# Reconnaissance rover: product brief

**Who needs it and why**
- A university robotics group tests first-look reconnaissance at emergency sites. It needs a small radio-controlled, four-wheel research rover with a camera head, to go in before people do.
- One is built a year, in the group's own workshop and with nearby job shops. Students will repair and rewire it.

**Getting about**
- Turns round in a corridor 1.5 m wide, driving in a circle.
- Reaches 1.2 m/s on a level floor.
- Climbs a 20° ramp for as long as the ramp lasts.
- Straddles rubble 40 mm high between its wheels.
- With one wheel on an 80 mm block, the other three stay on the ground and keep pulling.

**Seeing**
- Live pictures in every horizontal direction while the rover stands still.
- Ahead, the view swings from 25° below level to 70° above.
- Usable pictures in an unlit building.

**Size and mass**
- Fits a carrying case 600 × 470 × 400 mm inside, wheels straight and head in any position.
- At most 6.5 kg, so that one person can lift it out. People will grab it by the head.

**Must work with**
- The group's 7.2 V six-cell packs, 135 × 47 × 25 mm, with XT60 leads. The pack is unplugged and charged without taking it out.
- The group's operator station: commands at 870 MHz, video at 2.4 GHz.

**Environment and safety**
- Concrete dust, grit and kerbs, indoors and out. Not used in rain.
- The drives stop within 1 s of losing the command signal.
- One switch on the vehicle cuts the drives.

**Service**
- Every control lead can be reached with hand tools, without touching the running gear.
- A drive motor can be changed without letting grit into greased parts.

Processes and suppliers are open.

The designer's answer:

I take the full 6.5 kg as my load: 64 N, or 16 N on each wheel. For a bad landing or a kerb I put the whole 64 N on one wheel or one link.

**Turning in a corridor**

The 1.5 m circle decides the layout. A stock crawler tyre of 160 × 105 mm suits rubble. On a 380 mm wheelbase and 315 mm track it makes a vehicle 540 × 420 mm. Skid steering is the simplest idea, but this vehicle is longer than it is wide. The tyres resist a pivot at about 190 mm from the middle and push at only 157 mm, so it turns only with every tyre slipping, and is hard to aim on rubble. Steering the front alone by 27° puts the turning centre 380/tan 27° = 746 mm from the middle, and the outer tyre sweeps a circle of about 2.1 m. Steering both axles halves that radius to about 373 mm, and the outer tyre then sweeps about 1.25 m. So both axles steer, 29° on the inner wheel and 25° on the outer.

One standard servo on each axle pushes a drag link and a tie bar that joins both knuckles. At a standstill the tyres scrub 44.5 mm from the kingpins. That is 0.7 × 16 N × 44.5 mm × 2 = 1.0 N m at the kingpins, and × 17/22 for horn and arm gives 0.77 N m at the servo. It is rated at 0.83 and stalls at 2.5. Lugs on each fork stop the knuckle at 30° and 26°, before the universal joint binds.

**Keeping four tyres loaded**

Rocker arms with a differential bar would hold four wheels down, but each wheel would then want its own motor and its own steering servo. A rigid axle shares one of each between two wheels. I use two identical axles, the rear one turned half round. Each hangs on two lower links and two upper links. The upper links run from 41 mm off the middle at the frame to 10 mm at the axle, and so hold the axle sideways without another rod.

An 80 mm block under one wheel twists the axles by asin(80/315) = 15° against each other, or about 7° each. The shocks, 65 mm off the middle, move about 7.5 mm for that. The front ones have 13 mm of droop and the rear ones 24. With 1.2 mm wire and 20 coils the springs give 0.2 N/mm, so the twist shifts only about 0.6 N between the wheels. I fit no anti-roll bar. The springs resist lean with only about 50 N mm per degree, so how far the chassis leans under its high head has to be worked out before release. If it reaches the shocks' stops, it needs a bar or stiffer springs.

The rover will slide over kerbs on its lower links. The M4 stud, 30 mm from the ball on a 156 mm link, fares worst with the 64 N right over it: 64 × 30 × 126/156 = 1,550 N mm, or about 510 MPa. A stud turned on 6061 bar would yield, so the lower rods are 6 mm 7075 with steel studs screwed in. The upper links are 8 mm 6061 with turned studs.

**Torque for the ramp**

On 20°, with 5% for rolling, the tyres need 64 × (0.34 + 0.05) = 25 N, which is 1.0 N m on each axle. A 540 motor through 56:1 gives 1.0 N m rated and 3.8 at its peak. At 11,000 rpm the wheels turn at 196 rpm, or 1.64 m/s unloaded.

One central motor would need two telescopic shafts that follow the suspension. Motors on the axles send only cables across it. A worm would give the ratio in one stage and hold the rover on a slope, but at about half the efficiency it misses the ramp. I take three spur stages of module 0.8, 12:44, 12:44 and 12:50. At 3.8 N m the last mesh carries 190 N on 8 mm of face, about 120 MPa at the pinion's root. That is easy for 42CrMo4. The motor pinion is bought hardened. The two pinion shafts, whose teeth work harder, should be too, but the model doesn't call for that yet.

The final gear drives both wheels without a differential, so a wheel in the air cannot steal the torque. The price is scrub in turns. The case is milled acetal with shielded bearings. The motor sits on a 3 mm aluminium plate that spreads its heat and comes out with motor and pinion while the case stays screwed together. The controller holds the motor's rms current to 4 A over any minute.

The axle tubes carry flange, link lugs and steering fork in one piece. I print them in ASA, lying down, so that the layers run along tube and fork. With 64 N on one wheel, the 22 mm square tube sees 64 × 92 = 5,900 N mm, about 4 MPa. A hard sideways blow on the fork is still what I trust least, and its stress there is still to be calculated before release.

**Looking behind without turning**

One camera on a 180° servo cannot see behind, and a slip ring for video is one more thing to fail. Two cameras back to back, panned 90° each way, cover the circle, and the cable only swings in a loop. Each has a ring of eight white LEDs and its own 2.4 GHz transmitter. The housing tilts from −30° to +80°; its cable enters through the hollow pivot.

Because people will lift the rover by its head, the pan servo only turns it. A 6805 bearing, clamped on both rings, takes the load up, down and sideways.

The camera housing turns on the cable's sleeve on one side, but on the other only on the tilt servo's horn, and a failed horn could drop the rover on a foot. So two 3 mm steel pins in that cheek run in curved slots in the housing. Without the horn the housing shifts about 3 mm before they wedge. With all 64 N on that side, the worse pin then sees about 107 N, or 18 MPa on the 2 mm printed wall. The front half of the housing slides off the pins at 30° of upward tilt, and only there.

**Frame, wiring and build**

Two laser-cut 3 mm 5052 side frames carry everything, tied by turned bars. For one rover a year no mould or die makes sense. Covers and bumper brackets are printed ASA, plates are cut and bent, and round parts are turned. Motors, servos, tyres, ball ends, bearings, cameras and radios are bought.

The pack feeds three fused branches, 15 A for each axle and 10 A for the rest. A 10 A rocker cannot carry two 13 A stalls, so it commands a MOSFET in each branch. The axles' leads follow the upper links and swing with them.

I join the side frames, hang the upper links, build each axle on the bench and bolt it in. The open front tray, rear cover, cab, transmitters and head follow. The front cover goes on once every lead is plugged in, then the wheels, and last the battery tray from below. Later, four screws free the front cover. The rover's half of the XT60 sits in a clip that is open underneath, and the pack's half is pulled off it there.

**Check against the brief**

- Corridor 1.5 m: met on paper, about 1.25 m; how far the locked axles widen the circle is to be tested.
- Speed 1.2 m/s: met on paper; 1.64 m/s unloaded, and about 1.6 with 5% for rolling, which takes 0.13 of the 3.8 N m.
- Ramp 20°: not shown at 6.5 kg, where it takes all of the rated 1.0 N m, with no margin for a guessed rolling loss; motor temperature to be tested. It needs a higher reduction, for which the speed leaves room, or a stronger motor, unless the weighed rover proves lighter.
- Rubble 40 mm: met on paper, 52 mm under the axle flanges before the tyres give. They may sink 12 mm, which is to be measured.
- 80 mm block: not shown until the lean is known; the shocks have the travel if both axles share the twist evenly. Grip to be tested.
- View: met all round, and −30° to +80° ahead, though beyond about 27° down the front cover blocks the middle of the picture. The rear camera tilts the opposite way, so it looks up only 30°.
- Pictures in the dark: to be tested.
- Case: met, 540 × 420 × 350 mm, the height with a lens pointing up.
- Mass 6.5 kg: I estimate 4.9 kg, perhaps 5.6 with solid printed and machined parts; to be weighed.
- Lifting by the head: the turret hangs on its bearing. A pull on the camera housing goes partly through the tilt servo's horn, and the two pins catch the housing if that fails; to be tested with 64 N, with and without the horn.
- Pack and charging in place: met.
- Operator station: bands met, range to be tested.
- Dust: gears and bearings are closed, but the covers have cable openings and the camera housing has the slots for its pins; to be tested. The motors' cooling slots are open to grit too, and call for a filter or a closed motor.
- Signal loss: missed on a steep slope, where the rover creeps. Elsewhere the bridges short the motors after 0.5 s; stopping to be tested. Before release each axle needs a spring-set brake that holds the rover on 20° once commands or power stop. At the motor 0.016 N m would do, but where the brake sits has to be worked out: the motor has no shaft end at its back, and the shock passes close behind it.
- Drive switch: met.
- Control leads: met. The switch's two end under the head plate and those inside the camera housing on a small board there; the rest end on the control board.
- Motor change without grit: missed. The case stays together, but its 13 mm motor hole and two 6.5 mm holes for screw heads are open to the gears until somebody covers them. The foot of the shock beside the motor also has to be unbolted first. Before release the case must be made to stay closed, with the pinion in it, when the motor comes off. That takes bearings for the pinion and a coupling to the motor's shaft, and room for them has to be found: behind the motor plate the case is only 2.5 mm thick.

The shorted motors brake but do not park, so the rover creeps on a steep slope. The head's cable has little slack at full pan, so its loop must be measured there and lengthened if it pulls. There are no wheel encoders. The model still lacks the spring-set brakes, a case that stays closed when the motor comes off, hardening of the two pinion shafts, and filters or closed motors against grit.

design.py (build123d, millimetres) builds the pieces and their assembly, and ends with product, the parts list, where each made piece names the folder of its shop programs. Its other words: bodies: what moves as one, the first standing still; joins: how the copies of a body hold; joints: a tree, each at 0 in the pose drawn; flexible: thin and springy; stops: copies that meet at the end of a range; loops: pins that close a linkage; couples: gears, screws, belts and cables; rolls: how it runs on the floor; springs: their two ends; cables: drawn only; order: each copy with the way it comes from, and how far; show: about six seconds of the product at work; along: threaded on before the wire is fixed; yearly: how many are made in a year; spec: the ratings, loads, sizes and flows of such a product; drives: what moves each axis; tools: tool points with their payload. Part 1 of 4:

FILE: design.py
"""Reconnaissance rover: two steered, motor-on-axle axles on four links each, and a pan-and-tilt head with two cameras."""

import math
from collections import defaultdict
from functools import cache

from build123d import *
from build123d.topology import SkipClean


# ---------------------------------------------------------------- sizes
# The front is -x. Axle pieces lie in the axle's frame: x inboard, y along the axle, z up.
WHEELBASE, TRACK = 380, 315
CLEAR, PILOT = 3.2, 2.3  # holes for M3 and ST2.9 screws
CLEAR_SMALL, PILOT_SMALL = 2.4, 1.7  # holes for ST2.2 screws
SHEET_CLEAR, BUSH_HOLE = 3.4, 3.1  # for M3 in bent sheet and in bushes
WIDE_WASHER_D, WIDE_WASHER_T = 9, 0.8  # ISO 7093, wherever an M3 bolt clamps printed plastic
INSERTS = {3: (4, 6), 4: (5, 8)}  # heat-set, for M3 and M4: outside, length
EDGE, SKIN, PCB_T = 0.3, 2, 1.6  # edge break, wall of the covers, circuit boards
ALUMINIUM, HARD_ALUMINIUM, SHEET, ALLOY_STEEL, STAINLESS = "aluminium 6061-T6", "aluminium 7075-T6", "aluminium 5052-H32", "alloy steel 42CrMo4", "stainless steel 303"
BRASS, ACETAL, FOAM = "brass C360", "acetal (POM)", "foam"

# Wheel
TYRE_R, TYRE_W, TYRE_WALL, BLOCK_H, TREAD_PITCHES = 80, 105, 2.5, 3, 10
RIM_R, RIM_HALF, RIM_LIP_R, RIM_LIP_T, RIM_BORE_R, RIM_WALL = 36, 48, 41, 2.5, 31.5, 1.6
RIM_SCREW_R, RIM_SCREWS, BEAD_RING_T = 33.75, 6, 2.4
FOAM_D, FOAM_BORE, FOAM_T, FOAM_LAYERS, FOAM_SLOTS = 144, 70, 20, 4, (6, 30, 22)
HEX_AF, HEX_FROM, HEX_TO, HEX_PIN_Z, RIM_WEB = 14, 23, 31, 25, 5  # 14 mm wheel hexagon, measured from the kingpin
HEX_SLOT = 2.6, 3.8  # open towards the bearing, over the cross pin: width, depth

# Gear train, 56:1
MODULE, SHIFT, BACKLASH = 0.8, 0.3, 0.06
PINION_TEETH, WHEEL_TEETH, SPOOL_TEETH = 12, 44, 50
RATIO = (WHEEL_TEETH / PINION_TEETH) ** 2 * SPOOL_TEETH / PINION_TEETH
STAGE_ANGLES = -8, 16, 85  # from the axle to the second shaft, on to the first shaft, on to the motor
STAGE_CENTRES = [MODULE * (PINION_TEETH + teeth) / 2 for teeth in (SPOOL_TEETH, WHEEL_TEETH, WHEEL_TEETH)]
SECOND_AT, FIRST_AT, MOTOR_AT = [tuple(sum(c * f(math.radians(a)) for c, a in zip(STAGE_CENTRES[:n], STAGE_ANGLES)) for f in (math.cos, math.sin)) for n in (1, 2, 3)]
CASE_FROM, CASE_SPLIT, CASE_WALL = 5, 34.5, 5.5
CASE_TO, CASE_FLOOR = CASE_SPLIT + CASE_WALL, CASE_FROM + CASE_WALL
CASE_LOBES = [((0, 0), 24, 21.5), (SECOND_AT, 21.5, 19), (FIRST_AT, 21.5, 19), (MOTOR_AT, 19.5, 16)]  # centre, outside and inside radius
CASE_BOLTS = [(25.5 * math.cos(math.radians(a)), 25.5 * math.sin(math.radians(a))) for a in (85, 215, 300)]
CASE_SCREWS, CASE_BOSS_R, CASE_BLEND, CASE_PILOT_DEPTH = [(66, -9), (35, 42)], 4.5, 6, 12
CASE_DOWELS, DOWEL_D, DOWEL_L, DOWEL_FIT, DOWEL_BOSS_R = [(-20, 15.5), (66.5, 14.5)], 3, 10, 0.03, 4  # tight in the case, free in the cover
DOWEL_DRILL = 2.8, 0.6  # before reaming: diameter, and how much deeper
CAP_D, CAP_H, CAP_RECESS = 26, 3, (7, 20, 1)  # the ring sunk in the cap: inside, outside, depth
WHEEL_W, FIRST_WHEEL_Y, SECOND_WHEEL_Y, SPOOL_GEAR = 6, 11.5, 18.5, (25.5, 33.5)
FIRST_TEETH_TO, SECOND_TEETH_TO = 25, 33.5
JOURNAL_D, SHAFT_D, SEAT_D, PRESS = 4, 5.2, 6, 0.03
JOURNAL_PLAY, END_FLOAT = 0.008, 0.4  # the pinion shafts slide in their 684 bearings (g6), and float between them
BEARING_FIT, SMALL_BEARING_FIT = 0.01, 0.006  # shafts over size, from 10 across and under
SEAT_FITS = 0.03, 0.03, 0.06, 0.03  # seats in plastic under size; the spool's lie in the warm gear case
SPOOL_ENDS, SPOOL_D, SPOOL_HUB_D, SPOOL_PILOT_D, SPOOL_PILOT_L, SPOOL_HEX = (2.5, 42.5), 10, 12, 7, 11.5, 6
BEARINGS = {"684": (4, 5.6, 9, 4), "688": (8, 10.6, 16, 5), "6800": (10, 12.9, 19, 5), "6805": (25, 28.8, 37, 7)}  # bore, inner ring, outside, width
PINION_SEAT, STUB_SEAT, SPOOL_SEAT, PAN_SEAT = (round(outside - fit, 2) for (_, _, outside, _), fit in zip(BEARINGS.values(), SEAT_FITS))
RELIEF_D, RELIEF_H = 7, 0.4  # under the inner ring of a 684
MOTOR_D, MOTOR_L, MOTOR_CAP, MOTOR_BOSS, MOTOR_BOSS_H, MOTOR_SCREWS, MOTOR_SHAFT, MOTOR_SHAFT_L = 35.8, 50, 7, 13, 4.5, 25, 3.175, 18  # 540 motor face
MOTOR_PINION_W, MOTOR_HUB_D, MOTOR_HUB_L, MOTOR_FLAT, SET_SCREW_L = 7, 8, 5, 1.2, 3  # a stock pinion, its set screw on the shaft's flat
MOTOR_BOSS_HOLE, MOTOR_HEAD_HOLE = MOTOR_BOSS + 0.1, 6.5
MOTOR_PLATE_R, MOTOR_PLATE_T, MOTOR_PLATE_PLAY = 16.5, 3, 0.5
MOTOR_STEP = CASE_FROM + MOTOR_PLATE_T

# Axle ends and steering
KINGPIN_Y, KNUCKLE_HALF, EAR_T, EAR_R, KINGPIN_D, KINGPIN_HOLE, PIVOT_D, PIVOT_PLAY = 113, 17, 6.5, 9, 6, 4.1, 5, 0.4
TUBE_HALF, TUBE_BORE, TUBE_END, TUBE_PILOT = 11, 14, 102, 2.6
FLANGE_R, FLANGE_LOBE_R, FLANGE_T, NUT_FLANGE_T, UNDER_HEAD = 20, 6, 6, 5.5, 3
BALL_D, NECK_D, NECK_L, BARREL_D, BARREL_L, PIN_D, SLOT_W, SLOT_BACK, BALL_TIP = 10, 6.5, 11, 5, 8.4, 2.5, 3.2, 3.6, 4  # universal joint
LONG_SHAFT_L, SHORT_SHAFT_L, PLUG_L, PLUG_HEX_L, HEX_PLAY, NECK_TAPER, SHANK_D = 135, 90, 21.5, 10, 0.03, 4, 8
PIN_HOLE, BARREL_HOLE, HEX_BORE = 2.48, 2.6, 8.03  # to stock reamers and drills
CUP_D, CUP_MOUTH, CUP_BACK, CUP_DEPTH, STUB_D, STUB_THREAD, STUB_END = 15, -3, 8, 8.5, 8, 6, 46
STUB_BEARINGS, KNUCKLE_MOUTH, BEARING_FLOAT = (9, 18), -5, 0.3  # the outer bearing stands this far off its shoulder
ARM_AT, ARM_HALF = (-22, 6), 2.5  # splayed for Ackermann steering
TIE_T, TIE_W, TIE_X, TIE_CRANK, TIE_BALL_Y = 3, 8, -34, (98, 74), 48
TIE_Z = -ARM_HALF - WIDE_WASHER_T - PIVOT_PLAY / 2 - TIE_T
STEER_SERVO_AT, HORN_REACH, STEER_RANGE = (-18.7, -54, 22), 17, (-39, 36)  # 25 degrees on the outer wheel, 29 on the inner
OUTER_STOP, INNER_STOP = 26, 30  # the knuckle's mouth meets a lug on the fork before the universal joint binds
STOP_FACE = 16, 24  # where they meet, measured sideways from the stub axle
PAD_X, PAD_TOP, PAD_SCREWS_X, BRACKET_Y, BRACKET_W, BRACKET_T = (-24, -6), 28, (-19.5, -13), 29, 11, 8
SHELF_Z, BUMPER_T, BUMPER_X, BUMPER_TOP, BUMPER_HALF, BUMPER_BEND = 22, 2, -52, 58, 72, 2
SHELF_EDGE, SHELF_NOTCH, SHELF_SCREW_X, BUMPER_TAB, BUMPER_RAIL = -31, (-39.5, -42), -41, 24, 8
BUMPER_WINDOWS, BUMPER_WINDOW_Z, BUMPER_WINDOW_R = [(-65, -47), (-41, -3), (3, 41), (47, 65)], (32, 52), 3
BAR_D, BAR_HOLE, BAR_L, BAR_X, BAR_Z = 8, 7.91, 118, -58, (15, -1)
BOX_X, BOX_Y, BOX_Z, BOX_LUG_R = (-24, 13), (47, 83), (14, 40), 3.5
BOX_LUGS = [(BOX_X[0] + BOX_LUG_R, BOX_Y[0] - BOX_LUG_R), (BOX_X[0] + BOX_LUG_R, BOX_Y[1] + BOX_LUG_R)]
DRIVER_SIZE, DRIVER_HOLES, DRIVER_Z = (32, 31), [(-12.8, -12.3), (12.8, 12.3)], 17
BOX_MIDDLE = sum(BOX_X) / 2, sum(BOX_Y) / 2
DRIVER_LEADS_X, DRIVER_LEADS_Y, LEAD_HOLE, DRIVER_PLUG = (-9, -4, 1, 6), 53, 1.75, (-7, 76)  # plus, minus, and the motor's two

# Suspension: ball centres on the axle (its frame) and on the chassis (front, far side)
BALL_W, LINK_END_L, SHOCK_END_L, END_THREAD, STUD_L, STUD_RUN_OUT = 10, 30, 16, 4, 9.5, 1.2  # RC ball end: M4, bore 3
SHOCK_EYE_L, EYE_STUD_L, STEEL_STUD_L = 12, 6.5, 20  # the short ball end on a shock's cap; the studs of the lower links
EYES_Y = 65  # so far in that the tyres clear springs and links at full lock with the axle fully twisted
LOWER_ON_AXLE, UPPER_ON_AXLE, SHOCK_ON_AXLE = (23, EYES_Y, -15), (-14, 10, 52), (19, EYES_Y, 14)
LINK_WASHERS = 2  # stand each lower link off the frame, so that it clears it when the axle twists
LOWER_ON_FRAME, UPPER_ON_FRAME = (-29, 54 + LINK_WASHERS * WIDE_WASHER_T, 137), (-48, 41, 192)
SHOCK_ON_FRAME = {"front": (-113, 66, 216), "rear": (-126, 66, 210)}
LUG_T, BALL_BOSS, TOWER_SLOPE, TOWER_SCREWS = 6, 0.7, 21, [(-15, -19.5), (-15, 19.5)]
LUG_FACE = EYES_Y - BALL_W / 2 - WIDE_WASHER_T - BALL_BOSS
LUG_Y = LUG_FACE - LUG_T, LUG_FACE
CASE_PAD_HOLES, PAD_HOLE_DEPTH = [*((x, BRACKET_Y) for x in PAD_SCREWS_X), TOWER_SCREWS[1]], 8.5
LOWER_ROD_D, UPPER_ROD_D, DRAG_ROD_D = 6, 8, 6  # the lower rods are 6 across; stock bar
# A shock is measured down from the shoulder of its cap. It is full of silicone oil, 50 cSt; a bladder takes up the rod's volume.
SHOCK_CAP_D, SHOCK_CAP_L, CAP_CONE, SHOCK_D, SHOCK_L, SHOCK_PITCH = 18, 13, (8.5, 3.5), 15, 71, 1
CAP_ROOF, CAP_TAPPED, CAP_VENT, SHOCK_TOP, SHOCK_THREAD_TO = 4.5, 7, (1.2, 4.8), 5.3, 31
COLLAR_L, SPRING_TOP = 5, 19  # the collar screws down 12 further to raise or level the chassis
BLADDER_D, BLADDER_L, BLADDER_WALL, BLADDER_RIM, BLADDER_ROOM = 11.3, 8.5, 0.5, (13.6, 1), (11.5, 9)
SHOCK_BORE, SHOCK_ROD_D, SHOCK_ROD_L, PISTON_H, PISTON_HOLES = 10, 4, 72.5, 5, (1.2, 3.5)
GLAND_THREAD, GLAND_PITCH, GLAND_L, GLAND_TAPPED, GLAND_HEAD, GLAND_RELIEF = 12, 1, 6, 7.5, 4, (10.6, 1.6)
SHOCK_SPANNER, SHOCK_FLATS, ROD_SPANNER, ROD_FLATS = 13, (10, 18), 3.2, (13, 17)  # across flats, and where these lie above the lower end
GLAND_SEAL, GLAND_SEAL_BORE = (10.5, 1), 12.2  # an O-ring in the thread's relief
GUIDE_T, GUIDE_DEPTH, SHOCK_ROD_THREADS = 3, 9, (10.5, 6)
SEAL_BORE, SEAL_DEPTH, SEAL_CORD = 6.65, 2, 1.5  # one soft ring, squeezed 12%: under 1 N of drag
SPRING_D, SPRING_WIRE, SPRING_COILS, SPRING_FREE, SEAT_T = 18.5, 1.2, 20, {"front": 118, "rear": 104}, 1.5  # 0.2 N/mm
STANDOFF_D = 7
WRAP_ALONG, WRAP_T, BUNDLES = (6, 24), 0.3, {"Servo lead sleeve": 2.5, "Power lead sleeve": 5.8}  # on the upper links' rods; the leads that each holds

# Chassis
FRAME_IN, FRAME_T = 46, 3
FRAME_OUT = FRAME_IN + FRAME_T
DECK_NOSE, DECK_BACK, DECK_FLOOR = (-176, 230), (-59, 250), 209
DECK_SLOPE = math.degrees(math.atan2(DECK_BACK[1] - DECK_NOSE[1], DECK_BACK[0] - DECK_NOSE[0]))
DECK_SCREWS, BONNET_SCREWS, TRAY_SCREWS = [(-166, 220), (-63, 240)], [(79, 211), (148, 210.5)], [(-11, 160), (11, 160)]
FRONT_TRAY_SCREWS, SPARE_HOLE = [(-154, 222), (-134, 222)], (164, 209)
COWL_BAR, TAIL_BAR, HEAD_CABLE_HOLE = (65.5, 212.5), (177, 213), (-30, 163)
GROMMET_HOLE, GROMMET_BORE, GROMMET_D, GROMMET_LIP = 20, 15, 25, 2
COUPLER_AT, COUPLER_SLOPE, COUPLER_L, COUPLER_W = (-68, 198.5), 45, 36, 9  # joins the head's lead to the chassis
TIE_WRAP_PITCH, TIE_WRAP_BAND = 25, (2.5, 1)  # the two cable ties round it
CAB_BOTTOM, CAB_BEND_Z, CAB_LEAN, CAB_T, CAB_BEND_R, ROOF_Z = 183, 204, 7, 2, 2, 252
CAB_SCREWS, CAB_HIGH_SCREWS = [(-24, 190), (66, 190)], [(-41, 215), (49, 215)]
CAB_HALF, CAB_FLOOR = 42.5, 186
BONNET_X, BONNET_Z = (69.5, 159), (203, 217)
COVER_HALF = FRAME_IN - 0.1
TRAY_LUG_X, TRAY_LUG_TOP, TRAY_RIB = (-158.5, -129.5), 226.5, 8
BONNET_POSTS = [(x, y) for x in (88, 139) for y in (-40, 40)]
SWITCH_X, SWITCH_CUT, LAMPS_Y = -83, (19.4, 13), (12, 18)
WHIP_AT, WHIP_D, WHIP_L, WHIP_LEAN = (155, 15), 1.8, 86, 12
BATTERY, BATTERY_Z, BATTERY_FLOOR, BATTERY_WALL, STRAP_X = (135, 47, 25), 149, 2.4, 16, 56  # six-cell stick pack
BATTERY_TRAY_HALF = FRAME_IN - 0.2
XT60, XT60_PITCH, XT60_AT, XT60_CLIP = (16, 8, 8.2, 15.6), 7.2, (35, 32.1, 155.6), (11, 1.6, 0.5)  # socket, plug, thickness, width; the clip's length, arm and barb
CONTROL_AT, CONTROL_SIZE, CONTROL_HOLES = (-118, 0, 212), (92, 64), [(x, y) for x in (-42, 42) for y in (-28, 28)]
CONTROL_PLUGS = {"left video": (32, -28), "front steering": (14, -25), "supply": (33, -19.5), "head": (10, -15.5), "rear driver": (31, -10), "rear steering": (33, 10),
                 "lamps": (14, 14), "radio": (33, 17.5), "pan": (14, 20.5), "front driver": (13, 27), "right video": (32, 28)}
POWER_AT, POWER_SIZE, PACK_LEAD_HOLE, POWER_HOLES = (0, 0, 191), (60, 68), 3, [(x, y) for x in (-26, 16) for y in (-17, 17)]
POWER_PLUGS_BELOW = {"battery": (19, 28.5), "front": (-20, 29.5), "rear": (20, -29.5), "left": (2, -29.5), "right": (0, 29.5)}
POWER_PLUGS_ABOVE = {"supply": (-13, -22), "switch": (-16, 13.5)}
SENDER, SENDER_TOP, SENDER_GAP = (55, 40, 41), 29, 3  # video transmitter; its top above the bracket's screws
JACKS = {"video": (-21, 6, 3.5, 12), "supply": (-7, 8, 5.5, 9.5)}  # 3.5 jack and DC 5.5 x 2.1: x, threaded bush, the plug's diameter and length
HANGER_T, HANGER_BEND, HANGER_Z, HANGER_HALF, HANGER_EAR, HANGER_EAR_R, HANGER_PITCH = 2, 2, (-13, 7), 28, 52, 5, 90

# Head
HEAD_X, TILT_Z, PAN, TILT, HEAD_CABLE_D = -9, 304, -21, 30, 5
PLATE_X, PLATE_HALF, PLATE_T = (-58.5, 27), 46, 3
PLATE_SCREWS = [(x, y) for x in (-52, 18) for y in (-38, 38)]
PLATE_TOP = ROOF_Z + PLATE_T
TURRET_R, TURRET_GAP, TURRET_FLOOR, TURRET_RING, CHEEK_Y, TURRET_HOLLOW = 36, 0.5, 3.5, (31.5, 10), 23, 27
HUB_HOLE, HORN_PCD, HUB_FLANGE_D, HUB_FLANGE_T, HUB_SPIGOT, SEAT_LIP = 7, 14, 28.5, 1.6, 1, 2.4
RETAINER_BORE, RETAINER_D, RETAINER_T, RETAINER_SINK, RETAINER_SCREWS = 33.5, 53, 2, 5.6, (22.5, 3, 60)  # screws: radius, count, first angle
SHELL_HALF, SHELL_FACE, SHELL_R, SHELL_BROW, SHELL_SCREWS = 22, 30, 31, 26.5, [(-6, -22.5), (6, -22.5)]
LENS_Z, LENS_HOLE, LENS_TIP, LAMP_R, LAMP_COUNT, LAMP_BOARD_D = 8, 12.5, 43, 12.5, 8, 32
LAMP_BOARD_X = SHELL_FACE - SKIN - 1 - PCB_T
CAMERA_X, CAMERA_SIZE, CAMERA_HOLES = 13, 32, 28
SLEEVE_D, SLEEVE_BORE, SLEEVE_L, SLEEVE_MOUTH = 10, 5.1, 12, 0.4
TAIL_D, TAIL_L, TAIL_SLIT = 7.2, 6, (2.6, 5.5)  # the sleeve's slit end, which a tie draws onto the cable
HEAD_BOARD_SIZE, HEAD_BOARD_Z, HEAD_BOARD_SPACER = (33, 13), 19.5, (2.7, 5, 3)  # behind the rear camera
HEAD_PLUGS = {"cable": (4, 3), "tilt": (-6.5, 3), "rear lamps": (12, -3.2), "rear camera": (4.5, -3.2), "front camera": (-4.5, -3.2), "front lamps": (-12, -3.2)}
# Hobby servos: case length, width, length over the ears, ear thickness, hole pitch along, across, hole, case above and below the ears,
# axis from the near end, collar, collar height, gear cover, spline, spline height, horn screw, teeth
STANDARD_SERVO = 40.4, 20, 54.5, 2.4, 49.5, 10, 4.4, 10, 26.7, 10.1, 13, 1.6, 10, 5.9, 3.8, 3, 25
MICRO_SERVO = 22.8, 12, 32.3, 2.5, 27.8, 0, 2, 6.8, 15.9, 6.1, 11.6, 4, 5.6, 4.8, 3, 2, 21
SERVO_HOLES, SERVO_EAR_T, HORN_TOP, HORN_T = [(x, y) for x in (-34.85, 14.65) for y in (-5, 5)], STANDARD_SERVO[3], 16.6, 3
PAN_SERVO_Z = PLATE_TOP - RETAINER_T - BEARINGS["6805"][3] - HUB_FLANGE_T - HORN_TOP
TILT_SERVO_Y, TILT_HORN_TOP = SHELL_HALF - 10.8, 15
TILT_PIN_R, TILT_PIN_FROM, TILT_SLOT = 14, 18.5, (58 - TILT, 114, 3.6)  # pins that catch the housing if the horn fails; their slots: start, sweep, width

# Lengths that follow from the ball centres
FRONT_AXLE_AT = Vector(-WHEELBASE / 2, 0, TYRE_R)
HORN_BALL = STEER_SERVO_AT[0] - HORN_TOP - BALL_W / 2, STEER_SERVO_AT[1], STEER_SERVO_AT[2] - HORN_REACH
TIE_BALL = TIE_X, TIE_BALL_Y, TIE_Z + TIE_T + BALL_W / 2
LOWER_ROD_L = round((FRONT_AXLE_AT + LOWER_ON_AXLE - LOWER_ON_FRAME).length - 2 * LINK_END_L, 2)
UPPER_ROD_L = round((FRONT_AXLE_AT + UPPER_ON_AXLE - UPPER_ON_FRAME).length - 2 * LINK_END_L, 2)
DRAG_ROD_L = round((Vector(HORN_BALL) - TIE_BALL).length - 2 * LINK_END_L, 2)
SHOCK_AS_DRAWN = {end: (FRONT_AXLE_AT + SHOCK_ON_AXLE - top).length for end, top in SHOCK_ON_FRAME.items()}
SHOCK_SHORT = SHOCK_EYE_L + SHOCK_L + GLAND_HEAD + 2 * SEAT_T + SHOCK_END_L  # between the eyes, with the spring's seat on the gland
SHOCK_LONG = SHOCK_EYE_L + SHOCK_L - GUIDE_DEPTH + SHOCK_ROD_L - STUD_L - PISTON_H + SHOCK_END_L  # with the piston on the guide
SPRING_FITTED = {end: round(length - SHOCK_EYE_L - SPRING_TOP - SEAT_T - SHOCK_END_L, 2) for end, length in SHOCK_AS_DRAWN.items()}

# ---------------------------------------------------------------- sketch helpers
UP, DOWN = (Align.CENTER, Align.CENTER, Align.MIN), (Align.CENTER, Align.CENTER, Align.MAX)
CUT = Mode.SUBTRACT
X, Y, Z = Vector(1, 0, 0), Vector(0, 1, 0), Vector(0, 0, 1)


def side(y):
    """The x-z plane at y; it faces -y."""
    return Plane.XZ.offset(-y)


def facing(at, way, x=None):
    """The place at a point whose z points that way."""
    return Plane(at, x_dir=x, z_dir=way).location


def polar(radius, degrees):
    return radius * math.cos(math.radians(degrees)), radius * math.sin(math.radians(degrees))


def profile(plane, *corners):
    """A polygon; a third number rounds that corner."""
    with BuildSketch(plane) as sketch:
        Polygon(*[corner[:2] for corner in corners], align=None)
        for x, y, *radius in corners:
            if radius:
                fillet(sketch.vertices().sort_by_distance((x, y, 0))[0], radius[0])
    return sketch.sketch


def window(plane, xs, ys, radius=0):
    """A rectangle between two x and two y."""
    return profile(plane, *[(x, y, radius)[:3 if radius else 2] for x, y in ((xs[0], ys[0]), (xs[1], ys[0]), (xs[1], ys[1]), (xs[0], ys[1]))])


def block(xs, ys, zs, radius=0):
    """A box between two x, two y and two z, its upright edges rounded."""
    return extrude(window(Plane.XY.offset(min(zs)), xs, ys, radius), abs(zs[1] - zs[0]), dir=Z, mode=Mode.PRIVATE)


def stepped(start, *steps, edge=EDGE):
    """The (radius, z) line of a turned outside from z = start through (diameter, z) steps, its outer corners broken."""
    line = []
    for k, (d, end) in enumerate(steps):
        before, after = steps[k - 1][0] if k else 0, steps[k + 1][0] if k + 1 < len(steps) else 0
        line += [(d / 2 - edge, start), (d / 2, start + edge)] if d - before > 2 * edge else [(d / 2, start)]
        line += [(d / 2, end - edge), (d / 2 - edge, end)] if d - after > 2 * edge else [(d / 2, end)]
        start = end
    return line


def section(line):
    """Half the section of a solid of revolution about z."""
    return profile(Plane.XZ, (0, line[0][1]), *line, (0, line[-1][1]))


def bore(d, start, end, mouths=(EDGE, EDGE)):
    """Half the section of a hole along z, with a lead-in at each end that is given one."""
    way, r = math.copysign(1, end - start), d / 2
    first = [(r + mouths[0], start), (r, start + way * mouths[0])] if mouths[0] else [(r, start)]
    last = [(r, end - way * mouths[1]), (r + mouths[1], end)] if mouths[1] else [(r, end)]
    return section(first + last)


def tip_diameter(teeth, shift):
    return MODULE * (teeth + 2 + 2 * shift)


def tooth_gaps(teeth, shift, z):
    """What the hob takes from a blank: involute teeth of 20 degrees, one of them centred on +x."""
    pitch, pressure = MODULE * teeth / 2, math.radians(20)
    base, root, tip = pitch * math.cos(pressure), pitch - MODULE * (1.25 - shift), tip_diameter(teeth, shift) / 2 + 0.1
    thick = MODULE * (math.pi / 2 + 2 * shift * math.tan(pressure)) - BACKLASH
    involute = lambda a: math.tan(a) - a
    half = lambda r: math.degrees(thick / 2 / pitch + involute(pressure) - involute(math.acos(min(base / r, 1))))
    foot, step = max(base, root), 360 / teeth
    radii = foot, (2 * foot + tip) / 3, tip
    edges = []
    for k in range(teeth):
        left, right = [polar(r, k * step + half(r)) for r in radii], [polar(r, (k + 1) * step - half(r)) for r in radii]
        floor = [left[0], *([polar(root, k * step + half(root)), polar(root, (k + 1) * step - half(root))] if root < base else []), right[0]]
        edges += [Edge.make_line(polar(tip, k * step - half(tip)), left[2]), Edge.make_three_point_arc(*left[::-1]), *map(Edge.make_line, floor, floor[1:]), Edge.make_three_point_arc(*right)]
    return Pos(0, 0, z) * Face(Wire.make_circle(tip + 1), [Wire(edges)])


# ---------------------------------------------------------------- wheel
CARCASS_R = TYRE_R - BLOCK_H
CROWN_DROP, CROWN_HALF = 3, 36  # the tread falls away towards the shoulders


def carcass(inset):
    """Half the section of the tyre's body, or of what lies inset from it."""
    wide, bead = TYRE_W / 2 - inset, RIM_HALF - 2 * inset
    shoulder, belly = (CARCASS_R - CROWN_DROP - inset, CROWN_HALF), (58, wide)
    with BuildSketch(Plane.XZ) as sketch:
        with BuildLine():
            ThreePointArc((shoulder[0], -shoulder[1]), (CARCASS_R - inset, 0), shoulder)
            for s in (1, -1):
                ThreePointArc((shoulder[0], s * shoulder[1]), (69 - 0.7 * inset, s * (47.5 - 0.7 * inset)), (belly[0], s * belly[1]))
                ThreePointArc((belly[0], s * belly[1]), (49, s * (wide - 0.8)), (RIM_LIP_R + 0.5, s * bead))
                Line((RIM_LIP_R + 0.5, s * bead), (RIM_R + 0.05, s * bead))
            Line((RIM_R + 0.05, bead), (RIM_R + 0.05, -bead))
        make_face()
    return sketch.sketch


def tread_block(cells, pocket, depth=BLOCK_H + 1.6):
    """A block with cut corners and a pocket in each of its cells (x, y, width, length); z = 0 is its top."""
    with BuildPart() as tread:
        with BuildSketch():
            for x, y, width, length in cells:
                with Locations((x, y)):
                    Polygon(*[(sx * (width / 2 - a), sy * (length / 2 - b)) for sx, sy, a, b in (
                        (1, 1, 0, 2), (1, 1, 2, 0), (-1, 1, 2, 0), (-1, 1, 0, 2), (-1, -1, 0, 2), (-1, -1, 2, 0), (1, -1, 2, 0), (1, -1, 0, 2))], align=None)
        extrude(amount=-depth)
        with Locations(*[cell[:2] for cell in cells]):
            Box(*pocket, 2, align=DOWN, mode=CUT)
    return tread.part


@cache
def make_tyre():
    nought, across = tread_block([(0, 0, 10, 14)], (4, 8)), tread_block([(0, 0, 13, 10)], (7, 4))
    eight, lug = tread_block([(0, -4.2, 9, 9), (0, 4.2, 11, 10)], (4, 4)), tread_block([(0, 0, 6.5, 12)], (2, 6), 4.5)
    step = 360 / TREAD_PITCHES
    # block, degrees round, radius and z of its top, lean over the shoulder, twist
    pattern = [(across, 0, 79.9, 10, 1.5, 0), (nought, 0, 78, 30, 8, 0), (eight, step / 2, 79.6, 13, 3.5, 16), (eight, step / 2, 77.1, 33, 11, -10),
               (lug, -3.4, 71.7, 47.3, 39, 0), (lug, 3.4, 71.7, 47.3, 39, 0)]
    with BuildPart() as tyre, SkipClean():
        revolve(carcass(0), Axis.Z)
        revolve(carcass(TYRE_WALL), Axis.Z, mode=CUT)
        revolve(window(Plane.XZ, (CARCASS_R - 1, CARCASS_R + 0.3), (-0.3, 0.3)), Axis.Z)  # mould seam
        add([Rot(0, 0, k * step + turn) * facing((r, 0, s * z), (polar(1, lean)[0], 0, s * polar(1, lean)[1]), s * Y) * Rot(0, 0, s * twist) * shape
             for k in range(TREAD_PITCHES) for s in (1, -1) for shape, turn, r, z, lean, twist in pattern])
    return tyre.part


@cache
def make_foam_ring():
    with BuildPart() as foam:
        Cylinder(FOAM_D / 2, FOAM_T, align=UP)
        Hole(FOAM_BORE / 2)
        count, sweep, width = FOAM_SLOTS  # these soften it for so light a robot
        with BuildSketch(), PolarLocations(0, count):
            SlotArc(Edge.make_circle((FOAM_D / 2 + RIM_R) / 2, start_angle=0, end_angle=sweep), width)
        extrude(amount=FOAM_T, mode=CUT)
    return foam.part


WEB_Z = KINGPIN_Y + HEX_TO - TRACK / 2


@cache
def make_rim():
    inside, lip = RIM_R - RIM_WALL, -RIM_HALF - RIM_LIP_T
    with BuildPart() as rim:
        revolve(profile(Plane.XZ, (inside + 0.5, lip), (RIM_LIP_R, lip), (RIM_LIP_R, -RIM_HALF), (RIM_R, -RIM_HALF), (RIM_R, RIM_HALF - 1), (RIM_R - 0.5, RIM_HALF),
                        (RIM_BORE_R, RIM_HALF), (RIM_BORE_R, 39), (inside, 36), (inside, 28), (30, 28), (30, 27), (inside, 22.5),
                        (inside, WEB_Z + RIM_WEB + 2), (inside - 2, WEB_Z + RIM_WEB),
                        (0, WEB_Z + RIM_WEB), (0, WEB_Z - 6), (11, WEB_Z - 6), (14, WEB_Z + 1), (inside - 3, WEB_Z + 1), (inside, WEB_Z - 2), (inside, lip + 0.5)), Axis.Z)
        with BuildSketch(Plane.XY.offset(WEB_Z)):  # socket for the 14 mm hexagon
            RegularPolygon(HEX_AF / 2 + 0.1, 6, major_radius=False)
        extrude(amount=-7, mode=CUT)
        Hole(STUB_THREAD / 2 + 0.15)
        with PolarLocations(22.5, 6):  # windows in the web
            Hole(7)
        with Locations((0, 0, RIM_HALF)), PolarLocations(RIM_SCREW_R, RIM_SCREWS):
            Cylinder(PILOT_SMALL / 2, 8, align=DOWN, mode=CUT)
    return rim.part


@cache
def make_bead_ring():
    with BuildPart() as ring:
        revolve(profile(Plane.XZ, (RIM_BORE_R, 0), (RIM_LIP_R, 0), (RIM_LIP_R, BEAD_RING_T + 0.5), (RIM_LIP_R - 0.5, BEAD_RING_T + 1), (RIM_LIP_R - 1.5, BEAD_RING_T + 1),
                        (RIM_LIP_R - 2.5, BEAD_RING_T), (RIM_BORE_R, BEAD_RING_T)), Axis.Z)
        with PolarLocations(RIM_SCREW_R, RIM_SCREWS):
            Hole(CLEAR_SMALL / 2)
        with Locations((0, 0, BEAD_RING_T)), PolarLocations(36.5, 2 * RIM_SCREWS, 15):  # dimples
            Cylinder(1, 1, align=DOWN, mode=CUT)
    return ring.part


# ---------------------------------------------------------------- gear train
PINION_D, WHEEL_D, SPOOL_GEAR_D = tip_diameter(PINION_TEETH, SHIFT), tip_diameter(WHEEL_TEETH, -SHIFT), tip_diameter(SPOOL_TEETH, -SHIFT)
GEAR_WHEEL_LINE = stepped(0, (WHEEL_D, WHEEL_W))
GEAR_WHEEL_HOLES, SPOOL_HOLES = (8, 10, 6), (9, 12, 6)  # diameter, pitch radius, count
SPOOL_LINE = stepped(SPOOL_ENDS[0], (SPOOL_D + BEARING_FIT, SPOOL_ENDS[0] + 5), (SPOOL_HUB_D, SPOOL_GEAR[0]), (SPOOL_GEAR_D, SPOOL_GEAR[1]), (SPOOL_HUB_D, SPOOL_ENDS[1] - 5), (SPOOL_D + BEARING_FIT, SPOOL_ENDS[1]))


def pinion_shaft_line(wheel_y, teeth_to):
    journal = BEARINGS["684"][3] - 0.2
    return stepped(CASE_FLOOR - journal, (JOURNAL_D - JOURNAL_PLAY, CASE_FLOOR), (SHAFT_D, wheel_y), (SEAT_D + PRESS, wheel_y + WHEEL_W), (PINION_D, teeth_to), (SHAFT_D, CASE_SPLIT - END_FLOAT),
                   (JOURNAL_D - JOURNAL_PLAY, CASE_SPLIT + journal), edge=0.2)


def pinion_shaft(wheel_y, teeth_to):
    with BuildPart() as shaft:
        revolve(section(pinion_shaft_line(wheel_y, teeth_to)), Axis.Z)
        extrude(tooth_gaps(PINION_TEETH, SHIFT, wheel_y + WHEEL_W), teeth_to - wheel_y - WHEEL_W, dir=Z, mode=CUT)
    return shaft.part


@cache
def make_first_pinion_shaft():
    return pinion_shaft(FIRST_WHEEL_Y, FIRST_TEETH_TO)


@cache
def make_second_pinion_shaft():
    return pinion_shaft(SECOND_WHEEL_Y, SECOND_TEETH_TO)


@cache
def make_gear_wheel():
    with BuildPart() as wheel:
        revolve(section(GEAR_WHEEL_LINE), Axis.Z)
        revolve(bore(SEAT_D, 0, WHEEL_W), Axis.Z, mode=CUT)
        with PolarLocations(*GEAR_WHEEL_HOLES[1:]):
            Hole(GEAR_WHEEL_HOLES[0] / 2)
        extrude(tooth_gaps(WHEEL_TEETH, -SHIFT, 0), WHEEL_W, dir=Z, mode=CUT)
    return wheel.part


@cache
def make_spool():
    with BuildPart() as spool:
        revolve(section(SPOOL_LINE), Axis.Z)
        for end, way in zip(SPOOL_ENDS, (1, -1)):  # pilots for the half shafts
            revolve(bore(SPOOL_PILOT_D, end, end + way * SPOOL_PILOT_L, (EDGE, 0)), Axis.Z, mode=CUT)
        with BuildSketch():
            RegularPolygon(SPOOL_HEX / 2, 6, major_radius=False)
        extrude(amount=SPOOL_ENDS[1], mode=CUT)
        with PolarLocations(*SPOOL_HOLES[1:]):
            Hole(SPOOL_HOLES[0] / 2)
        extrude(tooth_gaps(SPOOL_TEETH, -SHIFT, SPOOL_GEAR[0]), SPOOL_GEAR[1] - SPOOL_GEAR[0], dir=Z, mode=CUT)
    return spool.part


MOTOR_SCREW_AT = [(MOTOR_AT[0] + s * MOTOR_SCREWS / 2, MOTOR_AT[1]) for s in (-1, 1)]


@cache
def case_outline():
    """The outside of gear case and cover: a lobe round each shaft, screw bosses, and the pad for link tower and bumper."""
    with BuildSketch() as outline:
        for at, outside, _ in CASE_LOBES:
            with Locations(at):
                Circle(outside)
        with Locations(*CASE_BOLTS, *CASE_SCREWS):
            Circle(CASE_BOSS_R)
        with Locations(CASE_DOWELS[1]):
            Circle(DOWEL_BOSS_R)
        add(profile(Plane.XY, (PAD_X[0], 0), (0, 0), (CASE_BOLTS[0][0], PAD_TOP), (PAD_X[0], PAD_TOP, 2)))
        offset(amount=CASE_BLEND)
        offset(amount=-CASE_BLEND)
    return outline.sketch


@cache
def case_room():
    with BuildSketch() as room:
        for at, _, inside in CASE_LOBES:
            with Locations(at):
                Circle(inside)
    return room.sketch


def motor_plate_outline(grow=0):
    with BuildSketch() as outline:
        with Locations(MOTOR_AT):
            Circle(MOTOR_PLATE_R + grow)
        for at in CASE_SCREWS:
            SlotCenterPoint([(a + b) / 2 for a, b in zip(at, MOTOR_AT)], at, 2 * (CASE_BOSS_R + grow))
        offset(amount=CASE_BLEND - grow)
        offset(amount=grow - CASE_BLEND)
    return outline.sketch


@cache
def open_corner():
    """The top and the inboard side of the case, where the motor plate reaches the air."""
    (low, high), reach = CASE_SCREWS, CASE_BOSS_R + MOTOR_PLATE_PLAY
    back, top = low[0] + reach, high[1] + reach
    return profile(Plane.XY, high, MOTOR_AT, low, (back, low[1]), (back, top, 20), (high[0], top))


@cache
def motor_step():
    """Where the case is sunk for the motor plate."""
    return motor_plate_outline(MOTOR_PLATE_PLAY) + open_corner()


def pinion_seat(at, y, way):
    """The blind seat of a 684 bearing, relieved under the inner ring."""
    outside, width = PINION_SEAT, BEARINGS["684"][3]
    line = [(outside / 2 + EDGE, 0), (outside / 2, EDGE), (outside / 2, width), (RELIEF_D / 2, width), (RELIEF_D / 2, width + RELIEF_H)]
    return facing((at[0], y, at[1]), way) * revolve(section(line), Axis.Z, mode=Mode.PRIVATE)


def spool_seat(y, way):
    """The seat of a 6800 bearing, from its mouth through the wall."""
    return facing((0, y, 0), way) * revolve(bore(SPOOL_SEAT, 0, CASE_WALL, (EDGE, 0)), Axis.Z, mode=Mode.PRIVATE)


@cache
def make_gear_case():
    with BuildPart() as case:
        extrude(side(CASE_FROM) * case_outline(), CASE_SPLIT - CASE_FROM, dir=Y)
        extrude(side(CASE_FLOOR) * case_room(), CASE_SPLIT - CASE_FLOOR, dir=Y, mode=CUT)
        add([pinion_seat(at, CASE_FLOOR, -Y) for at in (FIRST_AT, SECOND_AT)], mode=CUT)
        add(spool_seat(CASE_FROM, Y), mode=CUT)
        with Locations(*[facing((x, CASE_SPLIT, z), Y) for x, z in CASE_DOWELS]):
            Cylinder((DOWEL_D - DOWEL_FIT) / 2, DOWEL_L / 2 + 1, align=DOWN, mode=CUT)
            Cylinder(DOWEL_DRILL[0] / 2, DOWEL_L / 2 + 1 + DOWEL_DRILL[1], align=DOWN, mode=CUT)
        with BuildSketch(side(CASE_FROM)):
            with Locations(MOTOR_AT):
                Circle(MOTOR_BOSS_HOLE / 2)
            with Locations(*CASE_BOLTS):
                Circle(CLEAR / 2)
            with Locations(*MOTOR_SCREW_AT):  # room for the heads of the motor's screws
                Circle(MOTOR_HEAD_HOLE / 2)
        extrude(amount=CASE_FROM - CASE_SPLIT, mode=CUT)
        extrude(side(CASE_FROM) * motor_step(), MOTOR_PLATE_T, dir=Y, mode=CUT)
        with Locations(*[facing((x, y, z), way) for x, z in CASE_SCREWS for y, way in ((CASE_SPLIT, Y), (MOTOR_STEP, -Y))]):  # for the cover and for the motor plate
            Cylinder(PILOT / 2, CASE_PILOT_DEPTH, align=DOWN, mode=CUT)
        with Locations(*[(x, y, PAD_TOP) for x, y in CASE_PAD_HOLES]):
            Cylinder(PILOT / 2, PAD_HOLE_DEPTH, align=DOWN, mode=CUT)
    return case.part


@cache
def make_gear_cover():
    with BuildPart() as cover:
        extrude(side(CASE_SPLIT) * case_outline(), CASE_WALL, dir=Y)
        with Locations(facing((MOTOR_AT[0], CASE_TO, MOTOR_AT[1]), Y)):  # cap over the motor pinion
            Cylinder(CAP_D / 2, CAP_H, align=UP)
        with BuildSketch(side(CASE_TO + CAP_H)), Locations(MOTOR_AT):
            Circle(CAP_RECESS[1] / 2)
            Circle(CAP_RECESS[0] / 2, mode=CUT)
        extrude(amount=CAP_RECESS[2], mode=CUT)
        add([pinion_seat(at, CASE_SPLIT, Y) for at in (FIRST_AT, SECOND_AT)], mode=CUT)
        add(spool_seat(CASE_TO, -Y), mode=CUT)
        with BuildSketch(side(CASE_SPLIT)):
            with Locations(*CASE_DOWELS):
                Circle((DOWEL_D + DOWEL_FIT) / 2)
            with Locations(*CASE_BOLTS, *CASE_SCREWS):
                Circle(CLEAR / 2)
        extrude(amount=-CASE_WALL, mode=CUT)
    return cover.part


@cache
def make_motor_plate():
    """Takes the motor's heat, and lets it out with its pinion while the case stays shut."""
    with BuildPart() as plate:
        with BuildSketch():
            add(motor_plate_outline())
            add(case_outline() & open_corner())  # flush with the case
            with Locations(MOTOR_AT):
                Circle(MOTOR_BOSS / 2 + 0.25, mode=CUT)
            with Locations(*MOTOR_SCREW_AT, *CASE_SCREWS):
                Circle(SHEET_CLEAR / 2, mode=CUT)
        extrude(amount=MOTOR_PLATE_T)
    return plate.part


# ---------------------------------------------------------------- axle tubes and wheel ends
def flange_outline():
    """A disc drawn out to a tapering lobe at each bolt."""
    with BuildSketch() as outline:
        Circle(FLANGE_R)
        for at in CASE_BOLTS:
            line, flank = math.degrees(math.atan2(at[1], at[0])), math.degrees(math.acos((FLANGE_R - FLANGE_LOBE_R) / math.hypot(*at)))
            Polygon(polar(FLANGE_R, line - flank), *[Vector(at) + polar(FLANGE_LOBE_R, line + s * flank) for s in (-1, 1)], polar(FLANGE_R, line + flank), align=None)
        with Locations(*CASE_BOLTS):
            Circle(FLANGE_LOBE_R)
    return outline.sketch


def stop_lug(way, s, lock):
    """The corners of a steering stop: its face lies on the mouth of the knuckle at that lock, and its back slopes to the tube."""
    face = [Vector(x, KNUCKLE_MOUTH).rotate(Axis.Z, -lock) for x in STOP_FACE]
    return [*((s * at.X, way * (KINGPIN_Y + at.Y)) for at in face), (s * TUBE_HALF, way * (TUBE_END - 16))]


def axle_tube(start, way, flange):
    """What both tubes share: flange, square tube, lug for link and shock, and the fork for the knuckle with its two steering stops."""
    ear = KNUCKLE_HALF + PIVOT_PLAY / 2
    with BuildPart() as tube:
        extrude(side(start) * flange_outline(), flange, dir=way * Y)
        extrude(window(side(start), (-TUBE_HALF, TUBE_HALF), (-TUBE_HALF, TUBE_HALF), 6), abs(way * (TUBE_END - 7) - start), dir=way * Y)
        extrude(profile(Plane.YZ, *[(way * y, s * z, *r) for s in (1, -1) for y, z, *r in
                                    [(TUBE_END - 16, TUBE_HALF - 1), (TUBE_END - 4, ear + EAR_T, 4), (KINGPIN_Y, ear + EAR_T), (KINGPIN_Y, ear), (TUBE_END, ear, 2)][::s]]), EAR_R, both=True)
        with Locations(*[facing((0, way * KINGPIN_Y, s * ear), s * Z) for s in (1, -1)]):
            Cylinder(EAR_R, EAR_T, align=UP)
            Cylinder(KINGPIN_D / 2, EAR_T, align=UP, mode=CUT)
        extrude(profile(Plane.XY, *stop_lug(way, 1, INNER_STOP), *stop_lug(way, -1, OUTER_STOP)[::-1]), ARM_HALF, both=True)
        eyes = [(x, z) for x, _, z in (LOWER_ON_AXLE, SHOCK_ON_AXLE)]
        extrude(profile(side(way * LUG_Y[0]), (0, -TUBE_HALF), (eyes[0][0] + 9, eyes[0][1] - 10, 6), (eyes[1][0] + 5.5, eyes[1][1] + 10.5, 6), (9, TUBE_HALF), (0, TUBE_HALF)), LUG_T, dir=way * Y)
        with Locations(*[facing((x, way * LUG_Y[1], z), way * Y) for x, z in eyes]):
            Cylinder(WIDE_WASHER_D / 2, BALL_BOSS, align=UP)
            Cylinder(CLEAR / 2, 14, mode=CUT)
        with Locations(facing((0, start, 0), way * Y)):
            Cylinder(TUBE_BORE / 2, abs(way * TUBE_END - start), align=UP, mode=CUT)
            Cylinder(BEARINGS["6800"][2] / 2, TUBE_PILOT, align=UP, mode=CUT)  # the spool's bearing centres the tube on the case
            Cylinder(7.5, 3.2, align=UP, mode=CUT)
        with Locations(*[facing((x, start, z), way * Y) for x, z in CASE_BOLTS]):
            Cylinder(CLEAR / 2, flange, align=UP, mode=CUT)
    return tube.part


STEER_SERVO = facing(STEER_SERVO_AT, -X, Y)
POST_HOLES, POST_HOLE_DEPTH = [(STEER_SERVO * Pos(x, y)).position for x, y in SERVO_HOLES], 15  # right through the posts


@cache
def make_long_axle_tube():
    post_x = STEER_SERVO_AT[0], STEER_SERVO_AT[0] + 10
    with BuildPart() as tube:
        add(axle_tube(CASE_FROM, -1, NUT_FLANGE_T))
        extrude(profile(side(CASE_FROM), (PAD_X[0], PAD_TOP, 2), (PAD_X[0], 14), (-10, 4), (PAD_X[1], 9), (PAD_X[1], PAD_TOP)), CASE_FROM + BRACKET_Y + BRACKET_W / 2, dir=-Y)
        add(block((PAD_X[1], -2), (CASE_FROM - NUT_FLANGE_T, CASE_FROM), (FLANGE_R, PAD_TOP)))  # web from the pad to the flange
        for ys in ((-43.5, -34.5), (-93, -84.7)):  # posts for the servo's ears
            extrude(profile(side(ys[0]), (post_x[0], 32), (post_x[0], 12), (-10, 4), (-3, 10), (post_x[1], 32)), ys[1] - ys[0], dir=Y)
        with Locations(*[facing(at, -X) for at in POST_HOLES]):
            Cylinder(PILOT / 2, POST_HOLE_DEPTH, align=DOWN, mode=CUT)
        with Locations(*[(x, -y, PAD_TOP) for x, y in CASE_PAD_HOLES]):
            Cylinder(PILOT / 2, PAD_HOLE_DEPTH + 1, align=DOWN, mode=CUT)
    return tube.part


@cache
def make_short_axle_tube():
    with BuildPart() as tube:
        add(axle_tube(CASE_TO, 1, FLANGE_T))
        with Locations(*[facing((x, CASE_TO + UNDER_HEAD, z), Y) for x, z in CASE_BOLTS]):  # seats for the bolts' washers
            Cylinder(WIDE_WASHER_D / 2 + 0.2, FLANGE_T - UNDER_HEAD, align=UP, mode=CUT)
        with Locations(facing((CASE_BOLTS[0][0], CASE_TO + FLANGE_T, CASE_BOLTS[0][1]), Y)):  # the top bolt goes in past the fork
            Cylinder(3.25, TUBE_END - CASE_TO - FLANGE_T - 1, align=UP, mode=CUT)
        add(block(BOX_X, (CASE_TO + FLANGE_T, BOX_Y[1]), (TUBE_HALF - 1, BOX_Z[0])))  # platform for the driver
        for s in (-1, 1):  # webs under it
            add(block(sorted((s * TUBE_HALF / 2, s * TUBE_HALF)), (CASE_TO + FLANGE_T, BOX_Y[1]), (TUBE_HALF - 6, TUBE_HALF)))
        add(block((BOX_X[0], -TUBE_HALF), (CASE_TO, CASE_TO + FLANGE_T), (BOX_Z[0] - 8, BOX_Z[0])))
        with Locations(*[(x, y, BOX_Z[0]) for x, y in BOX_LUGS]):
            Box(2 * BOX_LUG_R, 2 * BOX_LUG_R, 8, align=DOWN)
            Cylinder(PILOT / 2, 8, align=DOWN, mode=CUT)
        with Locations((*BOX_MIDDLE, DRIVER_Z)), Locations(*DRIVER_HOLES):
            Cylinder(2.5, DRIVER_Z - BOX_Z[0], align=DOWN)
            Cylinder(PILOT_SMALL / 2, 6, align=DOWN, mode=CUT)
    return tube.part


@cache
def make_knuckle():  # the same left and right, turned over
    seat, width = STUB_SEAT / 2, BEARINGS["688"][3]
    inner, outer, mouth = *STUB_BEARINGS, KNUCKLE_MOUTH
    with BuildPart() as knuckle:
        with Locations(facing((0, mouth, 0), Y)):
            Cylinder(11.5, outer + width - mouth, align=UP)
        extrude(profile(Plane.YZ, (mouth, -KNUCKLE_HALF), (8, -KNUCKLE_HALF), (15, -9), (15, 9), (8, KNUCKLE_HALF), (mouth, KNUCKLE_HALF)), EAR_R, both=True)
        extrude(profile(Plane.XY, (-9, mouth), (-9, 17), (ARM_AT[0] - 5, ARM_AT[1] + 4.2, 4), (ARM_AT[0] - 5, mouth, 2)), ARM_HALF, both=True)  # the steering arm, which meets one stop
        extrude(profile(Plane.XY, (9, mouth), (STOP_FACE[1], mouth), (STOP_FACE[1], 0, 4), (9, 17)), ARM_HALF, both=True)  # a wing for the other
        revolve(profile(Plane.XY, (0, mouth), (9, mouth), (8.5, mouth + 0.5), (8.5, inner - 0.5), (seat, inner), (seat, inner + width), (7, inner + width), (7, outer - BEARING_FLOAT),
                        (seat, outer - BEARING_FLOAT), (seat, outer + width - 0.4), (seat + 0.4, outer + width), (0, outer + width)), Axis.Y, mode=CUT)
        Hole(INSERTS[4][0] / 2)  # the kingpins' inserts
        with Locations(ARM_AT):
            Hole(CLEAR / 2)
    return knuckle.part


def pivot_bush_line(d, grip):
    return stepped(0, (d - 0.04, grip + PIVOT_PLAY), (d + 3, grip + PIVOT_PLAY + 1), edge=0.2)


KINGPIN_BUSH_LINE, TIE_BUSH_LINE = pivot_bush_line(KINGPIN_D, EAR_T), pivot_bush_line(PIVOT_D, TIE_T)
BEARING_SPACER_LINE, BEARING_SPACER_BORE = stepped(STUB_BEARINGS[0] + BEARINGS["688"][3], (10.4, STUB_BEARINGS[1]), edge=0.1), STUB_D + 0.1


def sleeve(line, hole):
    with BuildPart() as part:
        revolve(section(line), Axis.Z)
        with Locations((0, 0, line[-1][1])):
            Hole(hole / 2)
    return part.part


@cache
def make_kingpin_bush():
    return sleeve(KINGPIN_BUSH_LINE, KINGPIN_HOLE)


@cache
def make_tie_bush():
    return sleeve(TIE_BUSH_LINE, BUSH_HOLE)


@cache
def make_bearing_spacer():  # the wheel nut clamps hexagon, inner rings and spacer against the stub's shoulder
    return sleeve(BEARING_SPACER_LINE, BEARING_SPACER_BORE)


PLUG_D = SPOOL_PILOT_D - 0.04
NECK_Z, TIP_R = -math.sqrt((BALL_D / 2) ** 2 - (NECK_D / 2) ** 2), math.sqrt((BALL_D / 2) ** 2 - BALL_TIP**2)

def half_shaft_line(length):
    """From the inner end up to the neck."""
    return [*stepped(-length, (PLUG_D, PLUG_L - length), (SHANK_D, 0), edge=0.2)[:-2], (SHANK_D / 2, -NECK_L - NECK_TAPER), (NECK_D / 2, -NECK_L), (NECK_D / 2, NECK_Z)]


def half_shaft(length):
    with BuildPart() as shaft:
        with BuildSketch(Plane.XZ):
            with BuildLine():
                Polyline((TIP_R, BALL_TIP), (0, BALL_TIP), (0, -length), *half_shaft_line(length))
                ThreePointArc((NECK_D / 2, NECK_Z), (BALL_D / 2, 0), (TIP_R, BALL_TIP))
            make_face()
        revolve(axis=Axis.Z)
        with BuildSketch(Plane.XY.offset(-length)):  # hexagon that plugs into the spool
            Circle(BALL_D)
            RegularPolygon(SPOOL_HEX / 2 - HEX_PLAY, 6, major_radius=False, mode=CUT)
        extrude(amount=PLUG_HEX_L, mode=CUT)
        Cylinder(BARREL_D / 2, 2 * BALL_D, rotation=(0, 90, 0), mode=CUT)
        with Locations((0, 0, -SLOT_BACK)):  # the cross pin swings in this slot
            Box(SLOT_W, 2 * BALL_D, BALL_D, align=UP, mode=CUT)
    return shaft.part


@cache
def make_long_half_shaft():
    return half_shaft(LONG_SHAFT_L)


@cache
def make_short_half_shaft():
    return half_shaft(SHORT_SHAFT_L)


BARREL_LINE = stepped(-BARREL_L / 2, (BARREL_D - 0.04, BARREL_L / 2))


@cache
def make_joint_barrel():
    with BuildPart() as barrel:
        revolve(section(BARREL_LINE), Axis.Z)
        Cylinder(BARREL_HOLE / 2, 2 * BARREL_D, rotation=(90, 0, 0), mode=CUT)
    return barrel.part


STUB_LINE = stepped(CUP_MOUTH, (CUP_D, CUP_BACK), (10, STUB_BEARINGS[0]), (STUB_D + SMALL_BEARING_FIT, HEX_TO - 0.5), (STUB_THREAD, STUB_END))
CUP_BORE = BALL_D + 0.1


@cache
def make_stub_axle():
    with BuildPart() as stub:
        revolve(section(STUB_LINE), Axis.Z)
        revolve(bore(CUP_BORE, CUP_MOUTH, CUP_MOUTH + CUP_DEPTH, (1, 0)), Axis.Z, mode=CUT)
        with Locations((0, 0, 0), (0, 0, HEX_PIN_Z)):
            Cylinder(PIN_HOLE / 2, 2 * CUP_D, rotation=(90, 0, 0), mode=CUT)
    return stub.part


HEX_LINE = stepped(HEX_FROM, (10.4, HEX_FROM + 1), (16, HEX_TO))


@cache
def make_drive_hexagon():
    with BuildPart() as hexagon:
        revolve(section(HEX_LINE), Axis.Z)
        with BuildSketch():
            RegularPolygon(HEX_AF / 2, 6, major_radius=False)
        extrude(amount=HEX_TO, mode=Mode.INTERSECT)
        revolve(bore(HEX_BORE, HEX_FROM, HEX_TO), Axis.Z, mode=CUT)
        with Locations((0, 0, HEX_FROM)):
            Box(HEX_SLOT[0], 2 * HEX_AF, HEX_SLOT[1], align=UP, mode=CUT)
    return hexagon.part


TIE_EYES = [(ARM_AT[0], s * (KINGPIN_Y + ARM_AT[1])) for s in (-1, 1)]


@cache
def make_tie_bar():  # cranked round the gear case
    half = lambda off: [(ARM_AT[0] + off, TIE_EYES[1][1]), (ARM_AT[0] + off, TIE_CRANK[0] - off / 4, 10), (TIE_X + off, TIE_CRANK[1] - off / 4, 10)]
    edge = lambda off: [*half(off), *[(x, -y, *r) for x, y, *r in half(off)[::-1]]]
    with BuildPart() as bar:
        with BuildSketch():
            add(profile(Plane.XY, *edge(-TIE_W / 2), *edge(TIE_W / 2)[::-1]))
            with Locations(*TIE_EYES, TIE_BALL[:2]):
                Circle(5)
            with Locations(*TIE_EYES):
                Circle(PIVOT_D / 2, mode=CUT)
            with Locations(TIE_BALL[:2]):
                Circle(3 / 2, mode=CUT)  # tapped M3
        extrude(amount=TIE_T)
    return bar.part


TOWER_BOLT = Vector(-polar(1, TOWER_SLOPE)[1], 0, polar(1, TOWER_SLOPE)[0])


@cache
def make_link_tower():
    seat = Vector(UPPER_ON_AXLE) - TOWER_BOLT * (BALL_W / 2 + WIDE_WASHER_T + BALL_BOSS)
    along = Vector(TOWER_BOLT.Z, 0, -TOWER_BOLT.X)
    front, back = seat - along * 6, seat + along * 5
    with BuildPart() as tower:
        add(block(PAD_X, (-23, 23), (PAD_TOP, PAD_TOP + 5), 2))
        extrude(profile(Plane.XZ, (PAD_X[0] + 1, PAD_TOP), (PAD_X[1], PAD_TOP), (PAD_X[1] + 4, PAD_TOP + 5), (back.X, back.Z, 1), (front.X, front.Z, 1)), 15.5, both=True)
        with Locations(*[facing((seat.X, s * seat.Y, seat.Z), TOWER_BOLT) for s in (-1, 1)]):
            Cylinder(WIDE_WASHER_D / 2, BALL_BOSS, align=UP)
            Cylinder(PILOT / 2, 29, mode=CUT)
        with Locations(*TOWER_SCREWS):
            Hole(CLEAR / 2)
    return tower.part


@cache
def make_bumper_bracket():
    shelf, leg = SHELF_Z + BUMPER_T, (BAR_X - 6.5, BAR_X + 6.5)
    with BuildPart() as bracket:
        extrude(profile(Plane.XZ, (PAD_X[1] - 2, PAD_TOP), (PAD_X[1] - 2, PAD_TOP + BRACKET_T, 1), (SHELF_EDGE + 1, PAD_TOP + BRACKET_T, 4), (SHELF_EDGE - 4, shelf + 3), (BUMPER_X + 4.5, shelf + 3, 1),
                        (BUMPER_X + 4.5, shelf), (SHELF_EDGE + 0.5, shelf), (SHELF_EDGE + 0.5, SHELF_Z), (leg[0], SHELF_Z, 6), (leg[0], BAR_Z[1] - 6.5, 6),
                        (leg[1], BAR_Z[1] - 6.5, 6), (leg[1], 14, 2), (PAD_X[0], 14), (PAD_X[0], PAD_TOP)), BRACKET_W / 2, both=True)
        with Locations(*[facing((BAR_X, 0, z), Y) for z in BAR_Z]):
            Hole(BAR_HOLE / 2)
        with Locations(*[(x, 0, PAD_TOP) for x, _ in CASE_PAD_HOLES[:2]]):
            Cylinder(CLEAR / 2, BRACKET_T, align=UP, mode=CUT)
        with Locations((SHELF_SCREW_X, 0, shelf)):
            Cylinder(CLEAR / 2, 3, align=UP, mode=CUT)
            Cylinder(PILOT / 2, 10, align=DOWN, mode=CUT)
    return bracket.part


def bent_strip(plane, thickness, radius, *corners):
    """The section of a sheet that is bent at each inner corner of its middle line."""
    points = [Vector(corner) for corner in corners]
    ways = [(b - a).normalized() for a, b in zip(points, points[1:])]
    ways = [ways[0], *ways, ways[-1]]
    edges = []
    for s in (1, -1):
        edge = []
        for k, (point, a, b) in enumerate(zip(points, ways, ways[1:])):
            at = point + Z.cross(a + b) * (s * thickness / 2 / (1 + a.dot(b)))
            edge.append((at.X, at.Y, radius + (0 if a.cross(b).Z * s > 0 else thickness)) if 0 < k < len(points) - 1 else (at.X, at.Y))
        edges += edge[::s]
    return profile(plane, *edges)


BUMPER_TAB_EAR = 6, 4  # the hook at the tip of each tab: width, drop
